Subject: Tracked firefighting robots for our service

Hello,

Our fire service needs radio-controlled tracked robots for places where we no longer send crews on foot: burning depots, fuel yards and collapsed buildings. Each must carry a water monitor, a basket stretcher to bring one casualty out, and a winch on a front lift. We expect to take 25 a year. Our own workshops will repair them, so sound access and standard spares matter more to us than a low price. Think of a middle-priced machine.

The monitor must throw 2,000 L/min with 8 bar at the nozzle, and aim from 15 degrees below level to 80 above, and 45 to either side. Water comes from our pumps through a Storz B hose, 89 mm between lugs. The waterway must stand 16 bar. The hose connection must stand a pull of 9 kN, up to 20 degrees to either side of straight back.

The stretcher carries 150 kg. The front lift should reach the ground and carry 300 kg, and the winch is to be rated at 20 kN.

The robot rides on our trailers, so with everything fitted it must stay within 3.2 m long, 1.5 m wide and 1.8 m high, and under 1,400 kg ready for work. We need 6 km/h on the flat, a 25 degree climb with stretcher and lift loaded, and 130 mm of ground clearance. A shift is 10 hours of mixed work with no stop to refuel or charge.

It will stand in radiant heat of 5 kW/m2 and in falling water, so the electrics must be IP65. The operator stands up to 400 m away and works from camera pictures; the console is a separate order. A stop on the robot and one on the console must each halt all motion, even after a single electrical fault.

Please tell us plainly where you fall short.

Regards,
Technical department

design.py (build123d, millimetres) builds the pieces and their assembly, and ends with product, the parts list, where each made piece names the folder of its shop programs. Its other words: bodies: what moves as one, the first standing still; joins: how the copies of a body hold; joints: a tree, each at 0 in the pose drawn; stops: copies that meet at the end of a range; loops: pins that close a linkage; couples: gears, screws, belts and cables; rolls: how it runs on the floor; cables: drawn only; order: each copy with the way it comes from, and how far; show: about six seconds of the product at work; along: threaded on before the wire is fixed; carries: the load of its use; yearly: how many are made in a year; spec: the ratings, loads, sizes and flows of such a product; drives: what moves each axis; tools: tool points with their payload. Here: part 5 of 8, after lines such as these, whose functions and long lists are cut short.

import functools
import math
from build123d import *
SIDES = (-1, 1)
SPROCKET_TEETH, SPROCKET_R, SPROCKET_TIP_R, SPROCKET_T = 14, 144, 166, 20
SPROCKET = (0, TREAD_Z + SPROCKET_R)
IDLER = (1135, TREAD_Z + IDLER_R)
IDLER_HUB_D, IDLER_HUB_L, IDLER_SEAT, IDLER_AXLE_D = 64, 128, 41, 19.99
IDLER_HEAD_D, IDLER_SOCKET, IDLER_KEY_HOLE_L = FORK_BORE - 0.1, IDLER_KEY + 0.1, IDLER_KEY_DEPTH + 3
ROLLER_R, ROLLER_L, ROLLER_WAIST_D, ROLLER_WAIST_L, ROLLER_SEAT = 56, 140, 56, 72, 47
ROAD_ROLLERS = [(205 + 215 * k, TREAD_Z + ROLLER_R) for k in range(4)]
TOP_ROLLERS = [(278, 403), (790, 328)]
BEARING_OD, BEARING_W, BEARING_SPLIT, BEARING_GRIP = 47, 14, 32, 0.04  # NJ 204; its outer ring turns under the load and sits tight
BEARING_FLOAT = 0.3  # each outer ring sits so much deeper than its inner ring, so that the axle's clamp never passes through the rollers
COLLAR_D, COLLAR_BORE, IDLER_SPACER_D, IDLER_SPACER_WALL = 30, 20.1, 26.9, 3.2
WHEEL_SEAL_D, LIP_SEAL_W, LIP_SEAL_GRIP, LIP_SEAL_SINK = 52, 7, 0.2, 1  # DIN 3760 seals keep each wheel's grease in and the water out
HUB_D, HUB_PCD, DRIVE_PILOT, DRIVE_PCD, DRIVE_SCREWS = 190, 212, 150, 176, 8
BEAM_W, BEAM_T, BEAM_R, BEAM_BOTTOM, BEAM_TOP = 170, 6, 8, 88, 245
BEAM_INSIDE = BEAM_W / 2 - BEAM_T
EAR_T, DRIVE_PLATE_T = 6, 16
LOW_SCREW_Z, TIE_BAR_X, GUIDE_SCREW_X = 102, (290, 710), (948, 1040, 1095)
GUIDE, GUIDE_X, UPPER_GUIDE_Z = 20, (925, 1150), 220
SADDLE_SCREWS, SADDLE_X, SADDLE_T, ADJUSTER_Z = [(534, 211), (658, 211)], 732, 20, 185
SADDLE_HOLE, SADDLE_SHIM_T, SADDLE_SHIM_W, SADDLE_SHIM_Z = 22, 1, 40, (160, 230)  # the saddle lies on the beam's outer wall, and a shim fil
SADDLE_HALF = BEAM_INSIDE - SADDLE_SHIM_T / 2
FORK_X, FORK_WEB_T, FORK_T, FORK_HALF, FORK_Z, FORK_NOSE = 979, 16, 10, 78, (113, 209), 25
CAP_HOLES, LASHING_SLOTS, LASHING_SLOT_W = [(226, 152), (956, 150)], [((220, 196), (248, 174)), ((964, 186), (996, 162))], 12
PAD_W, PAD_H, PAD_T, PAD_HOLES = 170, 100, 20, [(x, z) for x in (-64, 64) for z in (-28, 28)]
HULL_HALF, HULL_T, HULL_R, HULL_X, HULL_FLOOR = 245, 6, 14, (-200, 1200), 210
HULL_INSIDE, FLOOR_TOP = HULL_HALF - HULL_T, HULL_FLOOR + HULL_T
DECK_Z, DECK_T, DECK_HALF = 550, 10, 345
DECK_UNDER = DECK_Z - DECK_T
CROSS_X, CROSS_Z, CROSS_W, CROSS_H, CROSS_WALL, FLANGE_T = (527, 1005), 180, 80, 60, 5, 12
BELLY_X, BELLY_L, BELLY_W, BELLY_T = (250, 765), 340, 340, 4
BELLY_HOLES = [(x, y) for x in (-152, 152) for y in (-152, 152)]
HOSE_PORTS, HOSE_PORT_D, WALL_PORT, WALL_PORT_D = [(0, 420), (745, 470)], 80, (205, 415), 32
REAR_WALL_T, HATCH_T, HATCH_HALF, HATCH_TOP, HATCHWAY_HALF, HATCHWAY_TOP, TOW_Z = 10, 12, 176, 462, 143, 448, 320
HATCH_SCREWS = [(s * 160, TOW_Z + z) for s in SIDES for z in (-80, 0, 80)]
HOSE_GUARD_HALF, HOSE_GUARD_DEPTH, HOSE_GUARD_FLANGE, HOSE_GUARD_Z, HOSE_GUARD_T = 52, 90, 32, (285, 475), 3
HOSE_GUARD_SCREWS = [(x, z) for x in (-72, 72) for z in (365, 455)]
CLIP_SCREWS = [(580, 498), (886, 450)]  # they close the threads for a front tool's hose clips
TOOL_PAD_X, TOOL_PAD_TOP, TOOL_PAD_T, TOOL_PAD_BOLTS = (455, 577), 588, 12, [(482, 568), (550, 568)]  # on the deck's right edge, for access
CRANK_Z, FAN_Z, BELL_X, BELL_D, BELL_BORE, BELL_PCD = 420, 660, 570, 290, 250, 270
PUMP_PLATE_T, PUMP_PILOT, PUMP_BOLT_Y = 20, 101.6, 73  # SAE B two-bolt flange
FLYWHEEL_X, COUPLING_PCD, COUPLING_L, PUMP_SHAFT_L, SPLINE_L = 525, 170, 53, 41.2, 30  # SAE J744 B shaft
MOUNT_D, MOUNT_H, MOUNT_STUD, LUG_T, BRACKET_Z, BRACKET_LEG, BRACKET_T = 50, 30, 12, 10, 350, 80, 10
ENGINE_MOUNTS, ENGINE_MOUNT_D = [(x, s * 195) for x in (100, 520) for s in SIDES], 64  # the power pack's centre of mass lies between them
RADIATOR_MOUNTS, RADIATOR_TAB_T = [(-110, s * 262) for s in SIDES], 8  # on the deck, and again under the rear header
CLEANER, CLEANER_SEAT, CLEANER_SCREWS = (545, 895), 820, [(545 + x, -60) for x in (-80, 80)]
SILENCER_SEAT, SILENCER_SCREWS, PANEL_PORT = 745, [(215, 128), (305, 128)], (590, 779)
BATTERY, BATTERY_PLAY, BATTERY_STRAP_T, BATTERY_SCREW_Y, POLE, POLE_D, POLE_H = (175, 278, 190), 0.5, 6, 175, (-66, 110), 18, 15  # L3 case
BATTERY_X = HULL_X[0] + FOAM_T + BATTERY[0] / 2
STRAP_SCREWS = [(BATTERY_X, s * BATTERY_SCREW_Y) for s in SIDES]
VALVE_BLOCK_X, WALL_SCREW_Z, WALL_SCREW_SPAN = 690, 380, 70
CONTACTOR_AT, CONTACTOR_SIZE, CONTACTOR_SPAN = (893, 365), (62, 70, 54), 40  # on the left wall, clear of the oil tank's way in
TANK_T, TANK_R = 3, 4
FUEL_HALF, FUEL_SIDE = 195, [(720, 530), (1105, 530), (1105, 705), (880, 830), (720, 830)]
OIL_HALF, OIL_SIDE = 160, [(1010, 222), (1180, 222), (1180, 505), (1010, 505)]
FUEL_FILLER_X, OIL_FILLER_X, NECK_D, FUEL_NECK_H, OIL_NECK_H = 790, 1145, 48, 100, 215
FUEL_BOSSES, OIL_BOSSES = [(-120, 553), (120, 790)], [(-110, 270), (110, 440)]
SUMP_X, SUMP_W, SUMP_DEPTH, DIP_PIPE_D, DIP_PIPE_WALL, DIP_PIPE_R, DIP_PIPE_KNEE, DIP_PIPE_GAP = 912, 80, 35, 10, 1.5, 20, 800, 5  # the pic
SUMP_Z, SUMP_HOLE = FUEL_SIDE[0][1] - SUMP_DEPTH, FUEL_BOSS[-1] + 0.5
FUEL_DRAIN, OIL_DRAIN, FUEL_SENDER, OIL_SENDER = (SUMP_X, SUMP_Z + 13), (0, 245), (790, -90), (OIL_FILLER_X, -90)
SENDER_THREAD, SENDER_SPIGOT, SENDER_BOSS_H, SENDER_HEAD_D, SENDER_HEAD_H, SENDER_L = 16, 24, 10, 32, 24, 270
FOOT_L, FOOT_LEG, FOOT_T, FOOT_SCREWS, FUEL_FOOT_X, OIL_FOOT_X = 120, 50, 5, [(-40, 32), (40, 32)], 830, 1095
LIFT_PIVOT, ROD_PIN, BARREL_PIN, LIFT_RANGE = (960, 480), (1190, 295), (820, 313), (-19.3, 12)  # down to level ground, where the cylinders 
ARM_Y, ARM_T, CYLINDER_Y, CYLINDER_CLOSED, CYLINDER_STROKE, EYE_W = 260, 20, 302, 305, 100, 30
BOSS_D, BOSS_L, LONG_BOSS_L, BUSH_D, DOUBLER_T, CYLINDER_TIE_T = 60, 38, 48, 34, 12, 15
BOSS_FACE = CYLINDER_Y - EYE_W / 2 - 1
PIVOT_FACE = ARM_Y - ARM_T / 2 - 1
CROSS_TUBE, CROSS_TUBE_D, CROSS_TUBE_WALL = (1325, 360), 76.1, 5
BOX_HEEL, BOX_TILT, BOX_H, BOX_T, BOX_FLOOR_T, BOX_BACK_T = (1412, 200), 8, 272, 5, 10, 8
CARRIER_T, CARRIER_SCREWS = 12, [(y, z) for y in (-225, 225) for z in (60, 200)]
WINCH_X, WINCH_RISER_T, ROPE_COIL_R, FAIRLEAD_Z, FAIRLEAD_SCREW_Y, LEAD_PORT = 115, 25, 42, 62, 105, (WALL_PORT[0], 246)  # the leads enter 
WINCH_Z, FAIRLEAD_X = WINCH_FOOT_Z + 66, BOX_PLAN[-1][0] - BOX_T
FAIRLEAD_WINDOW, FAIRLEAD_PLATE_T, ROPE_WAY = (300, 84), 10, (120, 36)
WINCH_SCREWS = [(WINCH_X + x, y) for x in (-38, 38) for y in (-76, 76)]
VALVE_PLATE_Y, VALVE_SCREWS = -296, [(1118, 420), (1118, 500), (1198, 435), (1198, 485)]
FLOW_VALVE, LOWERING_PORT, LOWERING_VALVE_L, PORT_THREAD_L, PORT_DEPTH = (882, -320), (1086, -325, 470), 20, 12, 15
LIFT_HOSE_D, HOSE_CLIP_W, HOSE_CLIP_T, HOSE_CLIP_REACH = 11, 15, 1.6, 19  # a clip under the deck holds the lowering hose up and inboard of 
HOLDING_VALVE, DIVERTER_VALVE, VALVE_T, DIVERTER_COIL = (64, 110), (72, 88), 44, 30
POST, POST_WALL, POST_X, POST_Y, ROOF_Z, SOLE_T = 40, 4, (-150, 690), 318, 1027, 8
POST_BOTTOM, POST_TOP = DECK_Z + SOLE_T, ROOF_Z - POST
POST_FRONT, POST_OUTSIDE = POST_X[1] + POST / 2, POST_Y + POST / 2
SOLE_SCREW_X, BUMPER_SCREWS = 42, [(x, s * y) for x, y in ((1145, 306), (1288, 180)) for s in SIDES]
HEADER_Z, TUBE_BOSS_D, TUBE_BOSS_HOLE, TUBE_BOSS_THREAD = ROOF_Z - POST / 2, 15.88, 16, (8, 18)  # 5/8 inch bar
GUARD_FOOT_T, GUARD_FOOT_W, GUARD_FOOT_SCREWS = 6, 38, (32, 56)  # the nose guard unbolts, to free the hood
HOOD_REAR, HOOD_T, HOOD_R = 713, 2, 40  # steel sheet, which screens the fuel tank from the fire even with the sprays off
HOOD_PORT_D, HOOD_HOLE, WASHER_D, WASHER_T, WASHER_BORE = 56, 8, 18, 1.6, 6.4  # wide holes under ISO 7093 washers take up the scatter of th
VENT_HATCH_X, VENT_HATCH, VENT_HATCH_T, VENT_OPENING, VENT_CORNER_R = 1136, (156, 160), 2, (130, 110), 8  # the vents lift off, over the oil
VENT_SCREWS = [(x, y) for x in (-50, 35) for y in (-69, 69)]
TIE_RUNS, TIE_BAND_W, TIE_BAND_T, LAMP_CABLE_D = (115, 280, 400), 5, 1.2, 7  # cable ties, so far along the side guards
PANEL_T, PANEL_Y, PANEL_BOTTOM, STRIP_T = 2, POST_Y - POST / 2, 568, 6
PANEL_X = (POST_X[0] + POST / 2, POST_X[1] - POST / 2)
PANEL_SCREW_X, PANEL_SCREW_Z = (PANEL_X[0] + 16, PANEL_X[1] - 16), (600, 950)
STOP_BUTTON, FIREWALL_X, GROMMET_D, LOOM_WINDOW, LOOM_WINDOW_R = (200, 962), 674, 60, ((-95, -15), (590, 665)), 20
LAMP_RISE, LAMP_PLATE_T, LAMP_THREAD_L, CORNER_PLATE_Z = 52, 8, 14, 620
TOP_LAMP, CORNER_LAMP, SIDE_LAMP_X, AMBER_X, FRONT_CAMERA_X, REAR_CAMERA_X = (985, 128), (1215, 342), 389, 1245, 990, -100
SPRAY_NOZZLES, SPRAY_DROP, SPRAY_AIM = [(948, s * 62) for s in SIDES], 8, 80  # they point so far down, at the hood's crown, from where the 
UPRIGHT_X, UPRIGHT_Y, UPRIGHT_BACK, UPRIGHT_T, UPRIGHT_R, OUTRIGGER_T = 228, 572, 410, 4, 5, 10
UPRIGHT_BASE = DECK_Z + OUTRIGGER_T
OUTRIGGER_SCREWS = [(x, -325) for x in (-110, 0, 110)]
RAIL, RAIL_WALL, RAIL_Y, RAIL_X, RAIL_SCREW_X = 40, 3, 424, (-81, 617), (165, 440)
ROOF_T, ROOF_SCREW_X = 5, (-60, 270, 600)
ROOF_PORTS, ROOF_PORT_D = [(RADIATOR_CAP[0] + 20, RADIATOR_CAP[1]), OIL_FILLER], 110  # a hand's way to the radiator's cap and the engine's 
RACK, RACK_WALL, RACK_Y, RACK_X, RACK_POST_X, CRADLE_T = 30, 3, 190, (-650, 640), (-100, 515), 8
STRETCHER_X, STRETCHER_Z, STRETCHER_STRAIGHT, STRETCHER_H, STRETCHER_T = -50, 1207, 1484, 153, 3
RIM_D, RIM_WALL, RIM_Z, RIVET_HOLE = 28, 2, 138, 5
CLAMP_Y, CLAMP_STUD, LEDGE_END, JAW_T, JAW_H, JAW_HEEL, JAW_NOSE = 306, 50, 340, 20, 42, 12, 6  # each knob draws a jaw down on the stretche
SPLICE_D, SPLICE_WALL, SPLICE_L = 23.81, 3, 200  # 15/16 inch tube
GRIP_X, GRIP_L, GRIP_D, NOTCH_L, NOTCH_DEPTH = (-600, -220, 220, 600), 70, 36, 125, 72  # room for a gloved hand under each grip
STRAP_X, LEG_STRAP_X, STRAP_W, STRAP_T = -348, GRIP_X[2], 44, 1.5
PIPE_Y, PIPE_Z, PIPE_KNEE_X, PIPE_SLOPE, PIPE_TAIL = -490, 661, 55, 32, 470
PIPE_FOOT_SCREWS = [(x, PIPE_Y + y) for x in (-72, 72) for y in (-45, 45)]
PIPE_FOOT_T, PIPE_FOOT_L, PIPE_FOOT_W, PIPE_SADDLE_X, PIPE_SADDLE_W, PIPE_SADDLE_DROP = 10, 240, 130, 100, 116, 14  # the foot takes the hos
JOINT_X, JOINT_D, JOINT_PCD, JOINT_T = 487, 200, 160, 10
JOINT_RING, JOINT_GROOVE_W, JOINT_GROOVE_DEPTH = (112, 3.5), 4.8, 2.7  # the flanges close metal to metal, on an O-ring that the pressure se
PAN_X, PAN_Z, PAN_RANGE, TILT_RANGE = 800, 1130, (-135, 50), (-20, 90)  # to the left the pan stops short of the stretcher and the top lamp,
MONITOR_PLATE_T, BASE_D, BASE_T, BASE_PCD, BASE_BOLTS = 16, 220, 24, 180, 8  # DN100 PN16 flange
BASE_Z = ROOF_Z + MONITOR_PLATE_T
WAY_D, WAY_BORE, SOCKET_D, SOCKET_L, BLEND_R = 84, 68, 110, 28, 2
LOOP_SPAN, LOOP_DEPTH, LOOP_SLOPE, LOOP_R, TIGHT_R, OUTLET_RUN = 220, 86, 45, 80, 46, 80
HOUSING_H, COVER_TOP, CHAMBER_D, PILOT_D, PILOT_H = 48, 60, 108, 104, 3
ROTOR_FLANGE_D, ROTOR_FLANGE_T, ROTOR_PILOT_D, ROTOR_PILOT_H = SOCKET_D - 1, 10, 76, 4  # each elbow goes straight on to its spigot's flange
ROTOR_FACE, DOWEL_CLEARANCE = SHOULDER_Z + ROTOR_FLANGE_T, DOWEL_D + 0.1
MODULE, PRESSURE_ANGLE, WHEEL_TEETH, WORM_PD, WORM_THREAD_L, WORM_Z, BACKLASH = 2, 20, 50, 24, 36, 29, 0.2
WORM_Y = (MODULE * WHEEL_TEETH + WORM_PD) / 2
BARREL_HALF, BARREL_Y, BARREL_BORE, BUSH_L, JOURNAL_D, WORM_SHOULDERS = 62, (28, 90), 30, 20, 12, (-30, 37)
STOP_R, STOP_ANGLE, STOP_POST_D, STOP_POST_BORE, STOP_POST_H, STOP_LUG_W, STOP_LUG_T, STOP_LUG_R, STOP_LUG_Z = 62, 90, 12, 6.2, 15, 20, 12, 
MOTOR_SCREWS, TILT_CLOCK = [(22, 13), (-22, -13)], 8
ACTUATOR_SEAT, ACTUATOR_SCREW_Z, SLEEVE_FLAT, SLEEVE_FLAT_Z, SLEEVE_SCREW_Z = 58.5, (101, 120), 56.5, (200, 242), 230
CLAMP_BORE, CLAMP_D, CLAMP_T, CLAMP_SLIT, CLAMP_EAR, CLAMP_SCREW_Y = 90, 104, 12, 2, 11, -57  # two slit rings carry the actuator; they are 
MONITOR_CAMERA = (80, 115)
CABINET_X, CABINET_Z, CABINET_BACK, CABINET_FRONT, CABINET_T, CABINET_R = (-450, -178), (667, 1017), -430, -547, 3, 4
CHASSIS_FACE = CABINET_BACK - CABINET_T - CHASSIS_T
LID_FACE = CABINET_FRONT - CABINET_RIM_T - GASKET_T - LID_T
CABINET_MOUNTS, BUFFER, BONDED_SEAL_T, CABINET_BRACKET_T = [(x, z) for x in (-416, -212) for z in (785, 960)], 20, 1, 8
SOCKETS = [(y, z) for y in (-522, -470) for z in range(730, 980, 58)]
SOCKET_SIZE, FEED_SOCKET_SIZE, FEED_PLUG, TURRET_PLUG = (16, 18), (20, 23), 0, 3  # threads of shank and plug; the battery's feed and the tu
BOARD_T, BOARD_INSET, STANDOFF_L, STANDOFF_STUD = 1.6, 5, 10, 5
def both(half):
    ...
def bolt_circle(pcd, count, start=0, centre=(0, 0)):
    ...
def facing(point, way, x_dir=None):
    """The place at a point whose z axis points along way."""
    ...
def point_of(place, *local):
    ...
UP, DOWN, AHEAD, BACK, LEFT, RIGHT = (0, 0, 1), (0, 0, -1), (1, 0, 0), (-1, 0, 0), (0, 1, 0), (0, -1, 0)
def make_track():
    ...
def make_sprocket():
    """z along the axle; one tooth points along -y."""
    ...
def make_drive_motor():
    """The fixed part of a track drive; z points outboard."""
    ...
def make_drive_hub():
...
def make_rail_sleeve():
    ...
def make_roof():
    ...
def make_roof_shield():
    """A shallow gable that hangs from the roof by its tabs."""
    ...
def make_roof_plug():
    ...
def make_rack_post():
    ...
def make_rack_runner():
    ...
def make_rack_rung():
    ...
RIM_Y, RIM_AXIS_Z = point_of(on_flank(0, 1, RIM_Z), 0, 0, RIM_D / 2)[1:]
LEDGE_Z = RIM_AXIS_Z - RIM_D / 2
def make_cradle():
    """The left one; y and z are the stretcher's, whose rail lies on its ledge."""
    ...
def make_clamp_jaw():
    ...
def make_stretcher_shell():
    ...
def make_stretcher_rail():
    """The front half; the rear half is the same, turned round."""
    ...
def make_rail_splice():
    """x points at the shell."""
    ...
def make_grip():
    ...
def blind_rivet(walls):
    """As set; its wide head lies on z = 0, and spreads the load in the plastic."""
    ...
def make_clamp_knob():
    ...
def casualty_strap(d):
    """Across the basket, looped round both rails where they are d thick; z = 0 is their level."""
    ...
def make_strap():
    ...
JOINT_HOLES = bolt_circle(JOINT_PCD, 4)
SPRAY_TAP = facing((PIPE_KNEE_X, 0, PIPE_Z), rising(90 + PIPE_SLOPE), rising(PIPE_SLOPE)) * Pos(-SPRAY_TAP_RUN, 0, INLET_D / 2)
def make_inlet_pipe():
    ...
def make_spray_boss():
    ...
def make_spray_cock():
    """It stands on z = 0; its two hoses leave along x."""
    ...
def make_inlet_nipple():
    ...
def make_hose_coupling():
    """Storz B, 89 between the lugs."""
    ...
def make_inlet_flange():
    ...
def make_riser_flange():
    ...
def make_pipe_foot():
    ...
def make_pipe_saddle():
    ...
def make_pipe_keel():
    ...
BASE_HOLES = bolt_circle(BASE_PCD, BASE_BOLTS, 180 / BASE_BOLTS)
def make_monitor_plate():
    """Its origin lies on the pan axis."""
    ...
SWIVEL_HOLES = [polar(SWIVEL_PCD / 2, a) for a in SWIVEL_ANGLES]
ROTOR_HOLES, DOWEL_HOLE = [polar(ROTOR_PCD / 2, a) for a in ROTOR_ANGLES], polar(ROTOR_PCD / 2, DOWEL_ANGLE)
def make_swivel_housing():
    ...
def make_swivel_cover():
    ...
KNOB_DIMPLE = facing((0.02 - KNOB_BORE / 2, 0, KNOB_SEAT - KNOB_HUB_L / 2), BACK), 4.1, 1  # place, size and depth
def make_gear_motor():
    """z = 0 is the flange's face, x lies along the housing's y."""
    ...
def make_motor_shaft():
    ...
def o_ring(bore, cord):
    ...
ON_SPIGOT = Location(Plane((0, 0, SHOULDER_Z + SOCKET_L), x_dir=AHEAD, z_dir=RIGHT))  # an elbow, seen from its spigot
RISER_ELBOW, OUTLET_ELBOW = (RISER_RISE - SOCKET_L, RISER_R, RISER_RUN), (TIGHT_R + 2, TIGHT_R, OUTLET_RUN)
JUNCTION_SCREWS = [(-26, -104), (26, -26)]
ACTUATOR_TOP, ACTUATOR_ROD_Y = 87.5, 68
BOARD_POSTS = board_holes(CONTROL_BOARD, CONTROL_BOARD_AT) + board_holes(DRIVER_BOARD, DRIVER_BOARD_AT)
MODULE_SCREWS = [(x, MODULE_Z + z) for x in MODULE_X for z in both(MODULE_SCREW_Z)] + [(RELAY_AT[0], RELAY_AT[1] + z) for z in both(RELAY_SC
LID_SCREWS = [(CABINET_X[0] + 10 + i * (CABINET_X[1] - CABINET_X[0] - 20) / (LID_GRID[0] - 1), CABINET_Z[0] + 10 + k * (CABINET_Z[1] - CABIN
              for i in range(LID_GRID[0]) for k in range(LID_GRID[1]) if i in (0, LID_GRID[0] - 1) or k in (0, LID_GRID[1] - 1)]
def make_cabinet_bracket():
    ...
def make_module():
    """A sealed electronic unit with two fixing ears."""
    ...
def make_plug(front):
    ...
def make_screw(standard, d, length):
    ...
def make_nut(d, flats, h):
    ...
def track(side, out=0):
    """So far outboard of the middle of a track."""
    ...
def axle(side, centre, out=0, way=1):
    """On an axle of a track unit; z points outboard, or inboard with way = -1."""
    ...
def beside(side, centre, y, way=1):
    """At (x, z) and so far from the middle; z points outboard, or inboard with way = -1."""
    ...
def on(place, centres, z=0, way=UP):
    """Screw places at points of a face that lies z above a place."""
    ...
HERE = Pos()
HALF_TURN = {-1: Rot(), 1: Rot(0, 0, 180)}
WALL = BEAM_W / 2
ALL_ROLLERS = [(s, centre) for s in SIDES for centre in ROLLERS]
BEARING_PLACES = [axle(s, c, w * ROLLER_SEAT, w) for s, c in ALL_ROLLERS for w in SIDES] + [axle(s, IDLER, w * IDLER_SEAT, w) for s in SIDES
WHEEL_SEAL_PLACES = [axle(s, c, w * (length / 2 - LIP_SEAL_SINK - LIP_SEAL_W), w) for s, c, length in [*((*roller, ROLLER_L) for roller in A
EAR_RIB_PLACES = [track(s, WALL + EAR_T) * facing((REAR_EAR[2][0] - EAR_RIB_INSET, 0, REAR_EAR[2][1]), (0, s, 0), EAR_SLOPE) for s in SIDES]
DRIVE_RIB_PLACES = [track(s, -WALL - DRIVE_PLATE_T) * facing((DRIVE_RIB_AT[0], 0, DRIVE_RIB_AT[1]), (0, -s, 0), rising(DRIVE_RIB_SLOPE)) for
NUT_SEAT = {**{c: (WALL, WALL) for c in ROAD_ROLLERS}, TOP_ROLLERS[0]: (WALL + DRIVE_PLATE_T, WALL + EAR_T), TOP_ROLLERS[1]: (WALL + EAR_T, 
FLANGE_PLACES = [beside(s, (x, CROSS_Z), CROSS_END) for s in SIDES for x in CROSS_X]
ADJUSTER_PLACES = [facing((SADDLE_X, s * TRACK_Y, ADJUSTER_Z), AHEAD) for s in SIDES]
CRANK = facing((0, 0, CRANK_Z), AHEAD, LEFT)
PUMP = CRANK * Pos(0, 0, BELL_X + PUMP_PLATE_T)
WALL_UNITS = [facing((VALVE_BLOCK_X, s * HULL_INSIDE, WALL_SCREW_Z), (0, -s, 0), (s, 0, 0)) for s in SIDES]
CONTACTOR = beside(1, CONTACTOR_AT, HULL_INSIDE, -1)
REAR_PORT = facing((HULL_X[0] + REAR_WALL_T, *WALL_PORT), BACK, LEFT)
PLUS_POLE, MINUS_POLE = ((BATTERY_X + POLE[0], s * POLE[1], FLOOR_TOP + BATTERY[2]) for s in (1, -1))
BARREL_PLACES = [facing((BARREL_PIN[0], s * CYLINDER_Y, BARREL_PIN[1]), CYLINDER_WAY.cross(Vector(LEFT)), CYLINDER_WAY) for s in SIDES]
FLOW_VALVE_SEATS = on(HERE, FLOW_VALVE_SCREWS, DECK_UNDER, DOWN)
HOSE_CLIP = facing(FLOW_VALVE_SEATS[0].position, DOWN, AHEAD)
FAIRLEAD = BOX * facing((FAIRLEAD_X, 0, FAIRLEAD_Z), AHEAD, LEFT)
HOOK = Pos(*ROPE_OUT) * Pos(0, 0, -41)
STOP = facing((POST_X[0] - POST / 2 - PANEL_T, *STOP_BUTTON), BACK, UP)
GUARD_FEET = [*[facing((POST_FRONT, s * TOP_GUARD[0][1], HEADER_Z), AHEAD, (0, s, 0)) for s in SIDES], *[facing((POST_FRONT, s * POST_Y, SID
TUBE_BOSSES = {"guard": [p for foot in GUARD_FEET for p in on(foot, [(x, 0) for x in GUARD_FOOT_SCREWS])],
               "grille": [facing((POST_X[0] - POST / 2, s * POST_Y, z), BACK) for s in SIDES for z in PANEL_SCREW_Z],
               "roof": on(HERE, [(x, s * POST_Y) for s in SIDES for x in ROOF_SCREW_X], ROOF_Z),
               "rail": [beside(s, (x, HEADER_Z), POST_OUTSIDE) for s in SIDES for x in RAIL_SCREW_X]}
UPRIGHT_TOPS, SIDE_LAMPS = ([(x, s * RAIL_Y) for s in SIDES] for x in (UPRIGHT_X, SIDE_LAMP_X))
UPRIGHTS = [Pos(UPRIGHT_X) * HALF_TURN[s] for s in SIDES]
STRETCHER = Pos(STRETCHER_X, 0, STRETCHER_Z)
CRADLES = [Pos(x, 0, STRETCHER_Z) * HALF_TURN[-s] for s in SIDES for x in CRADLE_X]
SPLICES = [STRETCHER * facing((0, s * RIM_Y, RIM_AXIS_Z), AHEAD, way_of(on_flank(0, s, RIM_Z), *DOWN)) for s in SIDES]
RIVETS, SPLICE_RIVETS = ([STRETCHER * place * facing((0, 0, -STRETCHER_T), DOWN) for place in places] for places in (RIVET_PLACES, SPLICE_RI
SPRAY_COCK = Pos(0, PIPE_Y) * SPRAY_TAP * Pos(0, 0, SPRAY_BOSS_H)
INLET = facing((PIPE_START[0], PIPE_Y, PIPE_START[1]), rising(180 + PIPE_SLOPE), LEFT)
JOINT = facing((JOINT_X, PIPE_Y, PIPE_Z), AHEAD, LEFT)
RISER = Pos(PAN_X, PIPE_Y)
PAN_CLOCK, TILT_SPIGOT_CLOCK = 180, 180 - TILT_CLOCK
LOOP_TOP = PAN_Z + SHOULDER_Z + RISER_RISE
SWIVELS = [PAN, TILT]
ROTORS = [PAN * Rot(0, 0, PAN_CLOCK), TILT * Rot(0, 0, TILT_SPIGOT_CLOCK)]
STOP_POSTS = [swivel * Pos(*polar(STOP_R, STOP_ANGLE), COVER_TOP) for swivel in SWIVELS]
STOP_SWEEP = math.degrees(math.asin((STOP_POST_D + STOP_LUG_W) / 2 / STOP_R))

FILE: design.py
STOP_LUGS = [swivel * Rot(0, 0, STOP_ANGLE - way * (end + s * STOP_SWEEP)) * Pos(0, 0, STOP_LUG_Z) for swivel, way, ends in zip(SWIVELS, (1, -1), (PAN_RANGE, TILT_RANGE)) for s, end in zip(SIDES, ends)]
WORM_AXIS = facing((0, WORM_Y, WORM_Z), AHEAD, LEFT)
WORMS = [swivel * WORM_AXIS * Rot(0, 0, WHEEL_TEETH * (clock - 90)) for swivel, clock in zip(SWIVELS, (PAN_CLOCK, TILT_SPIGOT_CLOCK))]
MOTORS = [swivel * WORM_AXIS * Pos(0, 0, BARREL_HALF) for swivel in SWIVELS]
OUTLET = ROTORS[1] * ON_SPIGOT
NOZZLE = facing(point_of(OUTLET, OUTLET_RUN, OUTLET_ELBOW[0], 0), AHEAD, LEFT)
TURRET_TOP = RISER * Pos(0, 0, LOOP_TOP + WAY_D / 2)
LAMPS = [*[Pos(TOP_LAMP[0], s * TOP_LAMP[1], POST_TOP) for s in SIDES], *[Pos(CORNER_LAMP[0], s * CORNER_LAMP[1], CORNER_PLATE_Z + LAMP_PLATE_T / 2) for s in SIDES],
         *[facing((*lamp, POST_TOP), DOWN, (0, s, 0)) for s, lamp in zip(SIDES, SIDE_LAMPS)]]
CAMERAS = [Pos(FRONT_CAMERA_X, 0, POST_TOP), Pos(REAR_CAMERA_X, 0, ROOF_Z + ROOF_T) * HALF_TURN[1], TURRET_TOP * facing((*MONITOR_CAMERA, 0), DOWN, AHEAD)]
SOCKET_PLACES = [facing((CABINET_X[1], *socket), AHEAD) for socket in SOCKETS]
BLACK_PLUGS, BLUE_PLUG, GREEN_PLUG = [4, 5, 6, 7, 8, 9], 1, 2
TANK_FEET = [Pos(x, s * half, z) * HALF_TURN[-s] for x, half, z in ((FUEL_FOOT_X, FUEL_HALF, DECK_Z), (OIL_FOOT_X, OIL_HALF, FLOOR_TOP)) for s in SIDES]
NECKS = [Pos(FUEL_FILLER_X, 0, FUEL_SIDE[-1][1]), Pos(OIL_FILLER_X, 0, OIL_SIDE[-1][1])]
BOSSES = [facing((side[0][0], *boss), BACK, lever) for side, bosses, lever in ((FUEL_SIDE, FUEL_BOSSES, RIGHT), (OIL_SIDE, OIL_BOSSES, UP)) for boss in bosses]
DRAINS = [beside(1, FUEL_DRAIN, SUMP_W / 2), facing((OIL_SIDE[0][0], *OIL_DRAIN), BACK)]
SENDERS = [Pos(*sender, side[-1][1]) for sender, side in ((FUEL_SENDER, FUEL_SIDE), (OIL_SENDER, OIL_SIDE))]
GRIP_PLACES = [STRETCHER * facing((x - GRIP_L / 2, s * RIM_Y, RIM_AXIS_Z), AHEAD) for x in GRIP_X for s in SIDES]


def in_cabinet(centre, out=0):
    return facing((centre[0], CHASSIS_FACE - out, centre[1]), RIGHT, AHEAD)


def raised(places, by):
    return [place * Pos(0, 0, by) for place in places]


SCREWS = {  # standard, diameter, length, places; like the nuts and the lift's pins, all go in with thread locker
    "Sprocket screw": ("ISO4762", 10, 35, [p for s in SIDES for p in on(axle(s, SPROCKET), bolt_circle(HUB_PCD, DRIVE_SCREWS), SPROCKET_T / 2)]),
    "Drive screw": ("ISO4762", 10, 30, [p for s in SIDES for p in on(axle(s, SPROCKET), bolt_circle(DRIVE_PCD, DRIVE_SCREWS), -WALL - DRIVE_PLATE_T, DOWN)]),
    "Guide screw": ("ISO7380", 10, 25, [axle(s, (x, LOW_SCREW_Z), w * WALL, w) for s in SIDES for w in SIDES for x in GUIDE_SCREW_X + TIE_BAR_X]),
    "Saddle screw": ("ISO7380", 10, 16, [axle(s, c, w * WALL, w) for s in SIDES for c, w in ((SADDLE_SCREWS[0], 1), (SADDLE_SCREWS[1], 1), (SADDLE_SCREWS[1], -1))]),
    "Fork bolt": ("ISO4017", 12, 35, raised(ADJUSTER_PLACES, FORK_X + FORK_WEB_T - SADDLE_X)),
    "Axle screw": ("ISO4026", 5, 10, [track(s, FORK_HALF - FORK_T / 2) * facing((IDLER[0] + IDLER_HEAD_D / 2 + 10, 0, IDLER[1]), AHEAD) for s in SIDES]),
    "Frame screw": ("ISO4762", 16, 30, [p for flange in FLANGE_PLACES for p in on(flange, PAD_HOLES, 0, DOWN)]),
    "Hatch bolt": ("ISO4017", 10, 25, [facing((HULL_X[0] - HATCH_T, *c), BACK) for c in HATCH_SCREWS]),
    "Belly screw": ("ISO7380", 6, 10, [p for x in BELLY_X for p in on(Pos(x), BELLY_HOLES, HULL_FLOOR - BELLY_T, DOWN)]),
    "Hose guard screw": ("ISO7380", 6, 10, [beside(s, c, HULL_HALF + HOSE_GUARD_T) for s in SIDES for c in HOSE_GUARD_SCREWS]),
    "Clip screw": ("ISO7380", 6, 8, [beside(s, c, HULL_HALF) for s in SIDES for c in CLIP_SCREWS]),

    "Tool pad bolt": ("ISO4017", 10, 12, [beside(-1, c, DECK_HALF + TOOL_PAD_T) for c in TOOL_PAD_BOLTS]),
    "Mount bolt": ("ISO4017", 10, 20, on(HERE, ENGINE_MOUNTS, BRACKET_Z + MOUNT_H + LUG_T) + on(HERE, RADIATOR_MOUNTS, RADIATOR_LUG_Z[0] + LUG_T) + on(HERE, RADIATOR_MOUNTS, RADIATOR_LUG_Z[1], DOWN)),
    "Coupling screw": ("ISO4762", 8, 20, on(CRANK, bolt_circle(COUPLING_PCD, 4), FLYWHEEL_X + 10)),
    "Bell screw": ("ISO4762", 8, 35, on(PUMP, bolt_circle(BELL_PCD, 6))),
    "Pump screw": ("ISO4762", 12, 35, on(PUMP, bolt_circle(2 * PUMP_BOLT_Y, 2), 14)),
    "Engine bolt": ("ISO4017", 8, 16, on(HERE, CLEANER_SCREWS, CLEANER_SEAT + 6) + on(HERE, SILENCER_SCREWS, SILENCER_SEAT + 8)),
    "Block screw": ("ISO7380", 8, 20, [p for unit in WALL_UNITS for p in on(unit, bolt_circle(WALL_SCREW_SPAN, 2), -HULL_T, DOWN)]),
    "Contactor screw": ("ISO7380", 6, 16, on(CONTACTOR, bolt_circle(CONTACTOR_SPAN, 2), -HULL_T, DOWN)),
    "Foot screw": ("ISO4762", 6, 12, [p for foot in TANK_FEET for p in on(foot, FOOT_SCREWS, FOOT_T)]),
    "Strap screw": ("ISO7380", 6, 12, on(HERE, STRAP_SCREWS, HULL_FLOOR, DOWN)),
    "Box bolt": ("ISO4017", 12, 20, [BOX * facing((BOX_BACK_T, *c), AHEAD) for c in CARRIER_SCREWS]),
    "Winch screw": ("ISO4017", 8, 50, on(BOX, WINCH_SCREWS, 0, DOWN)),
    "Fairlead screw": ("ISO4762", 10, 25, on(FAIRLEAD, bolt_circle(2 * FAIRLEAD_SCREW_Y, 2), 5)),
    "Valve screw": ("ISO4762", 6, 50, [beside(-1, c, VALVE_T - VALVE_PLATE_Y) for c in VALVE_SCREWS]),
    "Flow valve screw": ("ISO4762", 6, 20, raised(FLOW_VALVE_SEATS[:1], HOSE_CLIP_T) + FLOW_VALVE_SEATS[1:]),
    "Guard bolt": ("ISO4017", 10, 20, on(HERE, SOLE_SCREWS + BUMPER_SCREWS, POST_BOTTOM)),
    "Guard foot screw": ("ISO4762", 8, 20, raised(TUBE_BOSSES["guard"], GUARD_FOOT_T)),
    "Hood screw": ("ISO7380", 6, 12, raised(HOOD_SCREW_PLACES, WASHER_T)),
    "Vent screw": ("ISO7380", 6, 12, raised(VENT_SCREW_PLACES, VENT_HATCH_T)),
    "Panel screw": ("ISO7380", 6, 10, [beside(s, (x, z), PANEL_Y + PANEL_T) for s in SIDES for x in PANEL_SCREW_X for z in PANEL_SCREW_Z]),
    "Grille screw": ("ISO7380", 8, 12, raised(TUBE_BOSSES["grille"], PANEL_T)),
    "Lamp bolt": ("ISO4017", 8, 20, [p * facing((0, 0, -LAMP_PLATE_T), DOWN) for p in LAMPS[:4] + CAMERAS[:1]]),
    "Camera bolt": ("ISO4017", 8, 16, [p * facing((0, 0, -t), DOWN) for p, t in zip(CAMERAS[1:], (ROOF_T, 6))]),
    "Outrigger bolt": ("ISO4017", 10, 20, [p for upright in UPRIGHTS for p in on(upright, OUTRIGGER_SCREWS, UPRIGHT_BASE)]),
    "Pipe foot bolt": ("ISO4017", 10, 20, on(UPRIGHTS[0], PIPE_FOOT_SCREWS, DECK_Z, DOWN)),
    "Rail screw": ("ISO4762", 8, 120, raised(TUBE_BOSSES["rail"], RAIL_Y + RAIL / 2 - POST_OUTSIDE)),
    "Upright screw": ("ISO7380", 8, 55, on(HERE, UPRIGHT_TOPS, ROOF_Z)),
    "Side lamp screw": ("ISO7380", 8, 50, on(HERE, SIDE_LAMPS, ROOF_Z)),
    "Roof screw": ("ISO7380", 8, 16, raised(TUBE_BOSSES["roof"], ROOF_T)),
    "Flange bolt": ("ISO4017", 12, 35, on(JOINT, JOINT_HOLES, -JOINT_T, DOWN)),
    "Base bolt": ("ISO4017", 16, 40, on(RISER, BASE_HOLES, BASE_Z + BASE_T)),
    "Swivel screw": ("ISO4762", 6, 70, [p for swivel in SWIVELS for p in on(swivel, SWIVEL_HOLES, COVER_TOP)]),
    "Stop screw": ("ISO4762", 6, 25, raised(STOP_POSTS, STOP_POST_H)),
    "Motor screw": ("ISO4762", 4, 10, [p for motor in MOTORS for p in on(motor, MOTOR_SCREWS, 4)]),
    "Elbow screw": ("ISO4762", 6, 20, [p for rotor in ROTORS for p in on(rotor, ROTOR_HOLES, ROTOR_FACE + ROTOR_FLANGE_T)]),
    "Knob screw": ("ISO4026", 4, 10, raised([worm * KNOB_DIMPLE[0] for worm in WORMS], 10 - KNOB_DIMPLE[2] - 0.03)),
    "Junction screw": ("ISO4762", 5, 40, on(TURRET_TOP, JUNCTION_SCREWS, 6 + 34)),
    "Actuator screw": ("ISO4762", 5, 40, [NOZZLE * facing((0, ACTUATOR_TOP, z), LEFT) for z in ACTUATOR_SCREW_Z]),
    "Clamp screw": ("ISO4762", 5, 20, [NOZZLE * facing((-CLAMP_EAR, CLAMP_SCREW_Y, z), BACK) for z in ACTUATOR_SCREW_Z]),
    "Sleeve screw": ("ISO4762", 6, 25, [NOZZLE * facing((0, SLEEVE_FLAT + 18, SLEEVE_SCREW_Z), LEFT)]),
    "Buffer screw": ("ISO4762", 6, 16, [in_cabinet(c) for c in CABINET_MOUNTS]),
    "Board screw": ("ISO4762", 3, 6, [in_cabinet(c, STANDOFF_L + BOARD_T) for c in BOARD_POSTS]),
    "Module screw": ("ISO4762", 4, 8, [in_cabinet(c, 3) for c in MODULE_SCREWS]),
    "Lid screw": ("ISO7380", 5, 12, [facing((x, LID_FACE, z), RIGHT) for x, z in LID_SCREWS]),
}


def each(piece, places):
    return [place * piece for place in places]


def screws(name):
    return each(make_screw(*SCREWS[name][:3]), SCREWS[name][3])


if __name__ == "__main__":
    housing, cover, motor, shaft, module, plug = make_swivel_housing(), make_swivel_cover(), make_gear_motor(), make_motor_shaft(), make_module(), make_plug(SOCKET_SIZE[1])
    assembly = Compound(children=[
        HERE * make_hull_tub(),  # Hull tub-1
        Pos(HULL_X[0]) * make_rear_wall(),  # Rear wall-1
        Pos(HULL_X[1] - HULL_T) * make_front_wall(),  # Front wall-1
        Pos(HULL_X[0]) * make_battery_hatch(),  # Battery hatch-1
        Pos(HULL_X[0]) * make_battery_pad(),  # Battery pad-1
        *each(make_pivot_doubler(), [Pos(0, s * (HULL_INSIDE - DOUBLER_T / 2)) for s in SIDES]),  # Pivot doubler
        Pos(BARREL_PIN[0], 0, BARREL_PIN[1]) * make_cylinder_tie(),  # Cylinder tie-1
        Pos(0, 0, DECK_UNDER) * make_deck(),  # Deck-1
        Pos(0, -DECK_HALF) * make_tool_pad(),  # Tool pad-1
        *each(make_cross_beam(), [Pos(x, 0, CROSS_Z) for x in CROSS_X]),  # Cross beam
        *each(make_beam_flange(), FLANGE_PLACES),  # Beam flange
        *each(make_belly_cover(), [Pos(x, 0, HULL_FLOOR - BELLY_T) for x in BELLY_X]),  # Belly cover
        *each(make_hose_guard(), [HALF_TURN[s] for s in SIDES]),  # Hose guard
        *each(make_engine_bracket(), [facing((x, math.copysign(HULL_INSIDE, y), BRACKET_Z), DOWN, (math.copysign(1, y), 0, 0)) for x, y in ENGINE_MOUNTS]),  # Engine bracket
        Pos(HULL_X[0] - HATCH_T, 0, TOW_Z) * make_tow_eye(),  # Tow eye-1
        Pos(0, VALVE_PLATE_Y) * make_valve_plate(),  # Valve plate-1
        *each(make_hood_tab(), raised(HOOD_SCREW_PLACES, -HOOD_T)),  # Hood tab
        *each(make_short_boss(), [beside(s, c, y) for c, y in ((LIFT_PIVOT, PIVOT_FACE), (ROD_PIN, BOSS_FACE)) for s in SIDES]),  # Short boss
        *each(make_long_boss(), [beside(s, BARREL_PIN, BOSS_FACE) for s in SIDES]),  # Long boss

        *each(make_track(), [track(s) for s in SIDES]),  # Track
        *each(make_track_beam(), [track(s) for s in SIDES]),  # Track beam
        *each(make_rear_ear(), [track(s, WALL + EAR_T / 2) for s in SIDES]),  # Rear ear
        *each(make_ear_rib(), EAR_RIB_PLACES),  # Ear rib
        track(-1, WALL + EAR_T) * make_type_plate(),  # Type plate-1
        *each(make_front_ear(), [track(s, w * (WALL + EAR_T / 2)) for s in SIDES for w in SIDES]),  # Front ear
        *each(make_drive_plate(), [track(s, -WALL - DRIVE_PLATE_T / 2) for s in SIDES]),  # Drive plate
        *each(make_drive_rib(), DRIVE_RIB_PLACES),  # Drive rib
        *each(make_skid(), [track(s, w * (WALL - BEAM_T / 2)) for s in SIDES for w in SIDES]),  # Skid
        *each(make_beam_pad(), raised(FLANGE_PLACES, FLANGE_T)),  # Beam pad
        *each(make_upper_guide(), [track(s, w * (BEAM_INSIDE - GUIDE / 2)) * Pos(0, 0, UPPER_GUIDE_Z) for s in SIDES for w in SIDES]),  # Upper guide
        *each(make_lower_guide(), [track(s, w * (BEAM_INSIDE - GUIDE / 2)) * Pos(0, 0, LOW_SCREW_Z) for s in SIDES for w in SIDES]),  # Lower guide
        *each(make_tie_bar(), [axle(s, (x, LOW_SCREW_Z)) for s in SIDES for x in TIE_BAR_X]),  # Tie bar
        *each(make_saddle_web(), [track(s, SADDLE_SHIM_T / 2) * Pos(SADDLE_X) for s in SIDES]),  # Saddle web
        *each(make_saddle_leg(), [track(s, SADDLE_SHIM_T / 2 + w * (SADDLE_HALF - FORK_T / 2)) for s in SIDES for w in SIDES]),  # Saddle leg
        *each(make_saddle_shim(), [track(s, -SADDLE_HALF) for s in SIDES]),  # Saddle shim
        *each(make_adjuster_barrel(), ADJUSTER_PLACES),  # Adjuster barrel
        *each(make_adjuster_rod(), ADJUSTER_PLACES),  # Adjuster rod
        *each(make_fork_web(), [track(s) * Pos(FORK_X) for s in SIDES]),  # Fork web
        *each(make_fork_leg(), [track(s, FORK_HALF - FORK_T / 2) for s in SIDES]),  # Fork leg
        *each(make_inner_fork_leg(), [track(s, FORK_T / 2 - FORK_HALF) for s in SIDES]),  # Inner fork leg
        *each(make_idler_disc(), [axle(s, IDLER) for s in SIDES]),  # Idler disc
        *each(make_idler_hub(), [axle(s, IDLER) for s in SIDES]),  # Idler hub
        *each(make_idler_axle(), [axle(s, IDLER) for s in SIDES]),  # Idler axle
        *each(make_idler_spacer(), [axle(s, IDLER, -IDLER_SEAT) for s in SIDES]),  # Idler spacer
        *each(make_idler_collar(), [axle(s, IDLER, w * (IDLER_SEAT + BEARING_W), w) for s in SIDES for w in SIDES]),  # Idler collar
        *each(make_roller(), [axle(s, c) for s, c in ALL_ROLLERS]),  # Roller
        *each(make_road_axle(), [axle(s, c) for s in SIDES for c in ROAD_ROLLERS]),  # Road axle
        *each(make_top_axle(), [axle(s, c) for s in SIDES for c in TOP_ROLLERS]),  # Top axle
        *each(make_bearing_inner_ring(), BEARING_PLACES),  # Bearing inner ring
        *each(make_bearing_outer_ring(), raised(BEARING_PLACES, -BEARING_FLOAT)),  # Bearing outer ring
        *each(lip_seal(COLLAR_D, WHEEL_SEAL_D), WHEEL_SEAL_PLACES),  # Wheel seal
        *each(make_road_collar(), [axle(s, c, w * (ROLLER_SEAT + BEARING_W), w) for s in SIDES for c in ROAD_ROLLERS for w in SIDES]),  # Road collar
        *each(make_top_collar(), [axle(s, c, w * (ROLLER_SEAT + BEARING_W), w) for s in SIDES for c in TOP_ROLLERS for w in SIDES]),  # Top collar
        *each(make_nut(20, 30, 18), [axle(s, c, w * seat, w) for s, c in ALL_ROLLERS for w, seat in zip(SIDES, NUT_SEAT[c])] + [p * facing((0, 0, -SADDLE_T), DOWN) for p in ADJUSTER_PLACES]),  # Axle nut
        *each(make_drive_motor(), [axle(s, SPROCKET) for s in SIDES]),  # Drive motor
        *each(make_drive_hub(), [axle(s, SPROCKET) for s in SIDES]),  # Drive hub
        *each(make_sprocket(), [axle(s, SPROCKET) for s in SIDES]),  # Sprocket
        *each(make_blue_cap(), [axle(s, c, WALL) for s in SIDES for c in CAP_HOLES]),  # Blue cap

        HERE * make_engine(),  # Engine-1
        HERE * make_fan_guard(),  # Fan guard-1
        CRANK * make_crankshaft(),  # Crankshaft-1
        CRANK * Pos(0, 0, FLYWHEEL_X) * make_coupling(),  # Coupling-1
        CRANK * Pos(0, 0, BELL_X) * make_pump_plate(),  # Pump plate-1
        PUMP * make_pump_stack(),  # Pump stack-1
        PUMP * make_pump_shaft(),  # Pump shaft-1
        *each(make_engine_mount(), on(HERE, ENGINE_MOUNTS, BRACKET_Z)),  # Engine mount
        *each(rubber_mount(MOUNT_D, MOUNT_H, 10, MOUNT_STUD), on(HERE, RADIATOR_MOUNTS, DECK_Z) + on(HERE, RADIATOR_MOUNTS, POST_TOP - RADIATOR_TAB_T, DOWN)),  # Rubber mount
        HERE * make_radiator(),  # Radiator-1
        HERE * make_air_cleaner(),  # Air cleaner-1
        beside(-1, CLEANER, 285) * make_air_cleaner_cap(),  # Air cleaner cap-1
        HERE * make_silencer(),  # Silencer-1
        WALL_UNITS[0] * make_valve_block(),  # Valve block-1
        WALL_UNITS[1] * make_oil_filter(),  # Oil filter-1
        CONTACTOR * make_winch_contactor(),  # Winch contactor-1
        Pos(BATTERY_X, 0, FLOOR_TOP) * make_battery(),  # Battery-1
        Pos(BATTERY_X, 0, FLOOR_TOP) * make_battery_strap(),  # Battery strap-1
        Pos(BATTERY_X + BATTERY[0] / 2, 0, FLOOR_TOP) * make_battery_stop(),  # Battery stop-1
        Pos(*PLUS_POLE) * make_fuse_block(),  # Fuse block-1
        *each(make_hose_grommet(), [beside(s, c, HULL_HALF) for c in HOSE_PORTS for s in SIDES]),  # Hose grommet
        facing((HULL_X[1], *WALL_PORT), AHEAD) * make_hull_grommet(),  # Hull grommet-1
        REAR_PORT * make_isolator(),  # Isolator-1
        REAR_PORT * Pos(0, 0, REAR_WALL_T) * make_isolator_key(),  # Isolator key-1
        *each(make_fuel_tank_side(), [Pos(0, s * (FUEL_HALF - TANK_T / 2)) for s in SIDES]),  # Fuel tank side
        HERE * make_fuel_tank_rear(),  # Fuel tank rear-1
        HERE * make_fuel_tank_front(),  # Fuel tank front-1
        Pos(SUMP_X, 0, SUMP_Z) * make_fuel_sump(),  # Fuel sump-1
        Pos(SUMP_X, 0, SUMP_Z) * make_sump_floor(),  # Sump floor-1
        HERE * make_dip_pipe(),  # Dip pipe-1
        *each(make_oil_tank_side(), [Pos(0, s * (OIL_HALF - TANK_T / 2)) for s in SIDES]),  # Oil tank side
        HERE * make_oil_tank_rear(),  # Oil tank rear-1
        HERE * make_oil_tank_front(),  # Oil tank front-1
        NECKS[0] * make_fuel_neck(),  # Fuel neck-1
        NECKS[1] * make_oil_neck(),  # Oil neck-1
        *each(make_filler_cap(), [neck * Pos(0, 0, h) for neck, h in zip(NECKS, (FUEL_NECK_H, OIL_NECK_H))]),  # Filler cap
        *each(make_fuel_boss(), BOSSES[:2] + DRAINS),  # Fuel boss
        *each(make_oil_boss(), BOSSES[2:]),  # Oil boss
        BOSSES[0] * make_fuel_cock(),  # Fuel cock-1
        BOSSES[1] * make_fuel_hose_end(),  # Fuel hose end-1

        BOSSES[2] * make_suction_cock(),  # Suction cock-1
        BOSSES[3] * make_oil_hose_end(),  # Oil hose end-1
        *each(make_drain_cap(), DRAINS),  # Drain cap
        *each(make_sender_boss(), SENDERS),  # Sender boss
        *each(make_tank_sender(), raised(SENDERS, SENDER_BOSS_H)),  # Tank sender
        *each(make_tank_foot(), TANK_FEET),  # Tank foot

        *each(make_lift_arm(), [Pos(0, s * ARM_Y) for s in SIDES]),  # Lift arm
        beside(-1, CROSS_TUBE, ARM_Y - ARM_T / 2, -1) * make_lift_tube(),  # Lift tube-1
        BOX * make_lift_carrier(),  # Lift carrier-1
        *each(make_pivot_bush(), [beside(s, LIFT_PIVOT, ARM_Y - ARM_T / 2) for s in SIDES]),  # Pivot bush
        *each(make_pivot_pin(), [beside(s, LIFT_PIVOT, PIVOT_FACE) for s in SIDES]),  # Pivot pin
        *each(make_cylinder_pin(), [beside(s, c, BOSS_FACE) for c in (BARREL_PIN, ROD_PIN) for s in SIDES]),  # Cylinder pin
        *each(make_cylinder_barrel(), BARREL_PLACES),  # Cylinder barrel
        *each(make_cylinder_rod(), [p * Pos(CYLINDER_OUT) for p in BARREL_PLACES]),  # Cylinder rod
        BOX * make_box_wall(),  # Box wall-1
        BOX * make_box_floor(),  # Box floor-1
        BOX * make_box_strip(),  # Box strip-1
        BOX * make_box_back(),  # Box back-1
        BOX * Pos(0, 0, BOX_H) * make_box_rim(),  # Box rim-1
        FAIRLEAD * make_fairlead_plate(),  # Fairlead plate-1
        *each(make_winch_riser(), on(BOX, [(WINCH_X, y) for _, y in WINCH_SCREWS[:2]], BOX_FLOOR_T)),  # Winch riser
        BOX * make_winch(),  # Winch-1
        BOX * facing((WINCH_X, 0, WINCH_Z), LEFT) * make_winch_drum(),  # Winch drum-1
        BOX * facing((BOX_BACK_T, *LEAD_PORT), AHEAD) * make_box_grommet(),  # Box grommet-1
        FAIRLEAD * make_fairlead(),  # Fairlead-1
        *each(make_nut(10, 16, 8.4), on(FAIRLEAD, bolt_circle(2 * FAIRLEAD_SCREW_Y, 2), -FAIRLEAD_PLATE_T, DOWN)),  # Fairlead nut
        HOOK * make_hook(),  # Hook-1
        Pos(0, VALVE_PLATE_Y) * make_holding_valve(),  # Holding valve-1
        facing(LOWERING_PORT, BACK, UP) * make_lowering_valve(),  # Lowering valve-1
        Pos(0, VALVE_PLATE_Y) * make_diverter_valve(),  # Diverter valve-1
        *each(make_transfer_tube(), [facing((TRANSFER_X[0], VALVE_PLATE_Y + y, z), AHEAD) for y, z in TRANSFER_PORTS]),  # Transfer tube
        Pos(*FLOW_VALVE, DECK_Z) * make_flow_valve(),  # Flow valve-1
        HOSE_CLIP * make_hose_clip(),  # Hose clip-1

        *each(make_rear_post(), [Pos(POST_X[0], s * POST_Y) for s in SIDES]),  # Rear post
        *each(make_post(), [Pos(POST_X[1], s * POST_Y) for s in SIDES]),  # Post
        Pos(POST_X[0], 0, HEADER_Z) * make_header(),  # Header-1
        Pos(POST_X[1], 0, HEADER_Z) * make_front_header(),  # Front header-1
        Pos(POST_X[0], 0, HEADER_Z) * make_header_stub(),  # Header stub-1
        *each(make_radiator_tab(), [Pos(*centre, POST_TOP) for centre in RADIATOR_MOUNTS]),  # Radiator tab
        *each(make_roof_beam(), [Pos(0, s * POST_Y, HEADER_Z) for s in SIDES]),  # Roof beam
        *each(make_tube_boss(), [p for places in TUBE_BOSSES.values() for p in places]),  # Tube boss
        *each(make_guard_foot(), GUARD_FEET),  # Guard foot
        *each(make_post_sole(), [Pos(x, s * POST_Y, DECK_Z) for x in POST_X for s in SIDES]),  # Post sole
        Pos(0, 0, DECK_Z) * make_bumper(),  # Bumper-1
        HERE * make_right_top_guard(),  # Right top guard-1
        HERE * make_left_top_guard(),  # Left top guard-1
        HERE * make_right_side_guard(),  # Right side guard-1
        HERE * make_left_side_guard(),  # Left side guard-1
        HERE * make_nose_rail(),  # Nose rail-1
        facing((TIE_MIDDLE.X, 0, TIE_MIDDLE.Z), (-GUARD_SLOPE.Z, 0, GUARD_SLOPE.X), (GUARD_SLOPE.X, 0, GUARD_SLOPE.Z)) * make_guard_tie(),  # Guard tie-1
        *each(make_corner_plate(), [facing((0, 0, CORNER_PLATE_Z), (0, 0, s), AHEAD) for s in SIDES]),  # Corner plate
        Pos(0, 0, POST_TOP) * make_lamp_plate(),  # Lamp plate-1
        *each(make_spray_nozzle(), [Pos(*centre, POST_TOP - LAMP_PLATE_T) for centre in SPRAY_NOZZLES]),  # Spray nozzle
        *each(make_cable_tie(), [guard_cable(along, s) for s in SIDES for along in TIE_RUNS]),  # Cable tie
        *each(make_panel_strip(), [Pos(x, s * (PANEL_Y - STRIP_T / 2)) * HALF_TURN[w] for x, w in zip(PANEL_X, SIDES) for s in SIDES]),  # Panel strip
        Pos(FIREWALL_X) * make_firewall(),  # Firewall-1
        RISER * Pos(0, 0, BASE_Z) * make_monitor_plate(),  # Monitor plate-1
        HERE * make_cabinet_bracket(),  # Cabinet bracket-1
        HERE * make_hood(),  # Hood-1
        HERE * make_hood_rear(),  # Hood rear-1
        HERE * make_hood_nose(),  # Hood nose-1
        *each(make_hood_washer(), HOOD_SCREW_PLACES),  # Hood washer
        *each(make_hood_eye(), HOOD_EYE_PLACES),  # Hood eye
        VENT * make_vent_hatch(),  # Vent hatch-1
        VENT * make_vent_shield(),  # Vent shield-1
        *each(make_weld_nut(), on(VENT, VENT_SCREWS, -HOOD_T, DOWN)),  # Weld nut
        Pos(0, -PANEL_Y - PANEL_T / 2) * make_right_panel(),  # Right panel-1
        Pos(0, PANEL_Y + PANEL_T / 2) * make_left_panel(),  # Left panel-1
        *each(make_grommet(), [beside(-1, PANEL_PORT, PANEL_Y + PANEL_T / 2), facing((FIREWALL_X + PANEL_T / 2, *FUEL_BOSSES[1]), AHEAD)]),  # Grommet
        Pos(0, -PANEL_Y - PANEL_T / 2) * make_edge_trim(),  # Edge trim-1
        Pos(POST_X[0] - POST / 2) * make_rear_grille(),  # Rear grille-1
        Pos(POST_X[0] - POST / 2) * make_radiator_seal(),  # Radiator seal-1
        STOP * make_stop_button(),  # Stop button-1
        STOP * Pos(0, 0, -PANEL_T - 6) * make_stop_button_nut(),  # Stop button nut-1
        STOP * make_stop_contacts(),  # Stop contacts-1
        *each(make_lamp(), LAMPS),  # Lamp
        *each(make_lamp_lens(), LAMPS),  # Lamp lens
        *each(make_amber_marker(), [Pos(AMBER_X, s * CORNER_LAMP[1], CORNER_PLATE_Z - LAMP_PLATE_T / 2) for s in SIDES]),  # Amber marker
        *each(make_camera(), CAMERAS),  # Camera

        *each(make_outrigger(), [p * Pos(0, 0, DECK_Z) for p in UPRIGHTS]),  # Outrigger
        *each(make_upright_face(), UPRIGHTS),  # Upright face
        *each(make_front_cheek(), UPRIGHTS),  # Front cheek
        *each(make_rear_cheek(), UPRIGHTS),  # Rear cheek
        Pos(0, -RAIL_Y, HEADER_Z) * make_right_rail(),  # Right rail-1
        Pos(0, RAIL_Y, HEADER_Z) * make_left_rail(),  # Left rail-1
        *each(make_rail_spacer(), TUBE_BOSSES["rail"]),  # Rail spacer
        *each(make_rail_sleeve(), on(HERE, UPRIGHT_TOPS + SIDE_LAMPS, POST_TOP)),  # Rail sleeve
        *each(make_nut(8, 13, 6.8), on(HERE, UPRIGHT_TOPS, POST_TOP - UPRIGHT_T, DOWN)),  # Upright nut
        Pos(0, 0, ROOF_Z) * make_roof(),  # Roof-1
        HERE * make_roof_shield(),  # Roof shield-1
        *each(make_roof_plug(), on(HERE, ROOF_PORTS, ROOF_Z + ROOF_T)),  # Roof plug
        *each(make_rack_post(), [Pos(x, s * RACK_Y, ROOF_Z + ROOF_T) for x in RACK_POST_X for s in SIDES]),  # Rack post
        *each(make_rack_runner(), [facing((RACK_X[0], s * RACK_Y, STRETCHER_Z - RACK / 2), AHEAD, LEFT) for s in SIDES]),  # Rack runner
        *each(make_rack_rung(), [facing((x, RACK / 2 - RACK_Y, STRETCHER_Z - RACK / 2), LEFT, AHEAD) for x in (RACK_X[0] + 40, 0, RACK_X[1] - 40)]),  # Rack rung
        *each(make_cradle(), CRADLES),  # Cradle
        *each(make_clamp_jaw(), CRADLES),  # Clamp jaw
        STRETCHER * make_stretcher_shell(),  # Stretcher shell-1
        *each(make_stretcher_rail(), [STRETCHER * HALF_TURN[s] for s in SIDES]),  # Stretcher rail
        *each(make_rail_splice(), SPLICES),  # Rail splice
        *each(make_grip(), GRIP_PLACES),  # Grip
        *each(blind_rivet(STRETCHER_T + RIM_WALL), RIVETS),  # Rivet
        *each(blind_rivet(STRETCHER_T + (RIM_D - SPLICE_D) / 2 + SPLICE_WALL), SPLICE_RIVETS),  # Splice rivet
        *each(make_clamp_knob(), [p * facing((0, CLAMP_Y, LEDGE_Z - CRADLE_T), DOWN) for p in CRADLES]),  # Clamp knob
        STRETCHER * Pos(STRAP_X, 0, RIM_AXIS_Z) * make_strap(),  # Strap-1
        STRETCHER * Pos(LEG_STRAP_X, 0, RIM_AXIS_Z) * casualty_strap(GRIP_D),  # Leg strap-1

        Pos(0, PIPE_Y) * make_inlet_pipe(),  # Inlet pipe-1
        INLET * make_inlet_nipple(),  # Inlet nipple-1
        INLET * make_hose_coupling(),  # Hose coupling-1
        UPRIGHTS[0] * Pos(0, 0, UPRIGHT_BASE) * make_pipe_foot(),  # Pipe foot-1
        *each(make_pipe_saddle(), [UPRIGHTS[0] * Pos(x) for x in both(PIPE_SADDLE_X)]),  # Pipe saddle
        UPRIGHTS[0] * make_pipe_keel(),  # Pipe keel-1
        Pos(0, PIPE_Y) * SPRAY_TAP * make_spray_boss(),  # Spray boss-1
        SPRAY_COCK * make_spray_cock(),  # Spray cock-1
        JOINT * Pos(0, 0, -JOINT_T) * make_inlet_flange(),  # Inlet flange-1
        JOINT * Pos(0, 0, JOINT_RING[1] / 2 - JOINT_GROOVE_DEPTH) * o_ring(*JOINT_RING),  # Flange seal-1
        JOINT * facing((0, 0, JOINT_T), DOWN, AHEAD) * make_riser_flange(),  # Riser flange-1
        *each(make_nut(12, 18, 10.8), on(JOINT, JOINT_HOLES, JOINT_T)),  # Flange nut
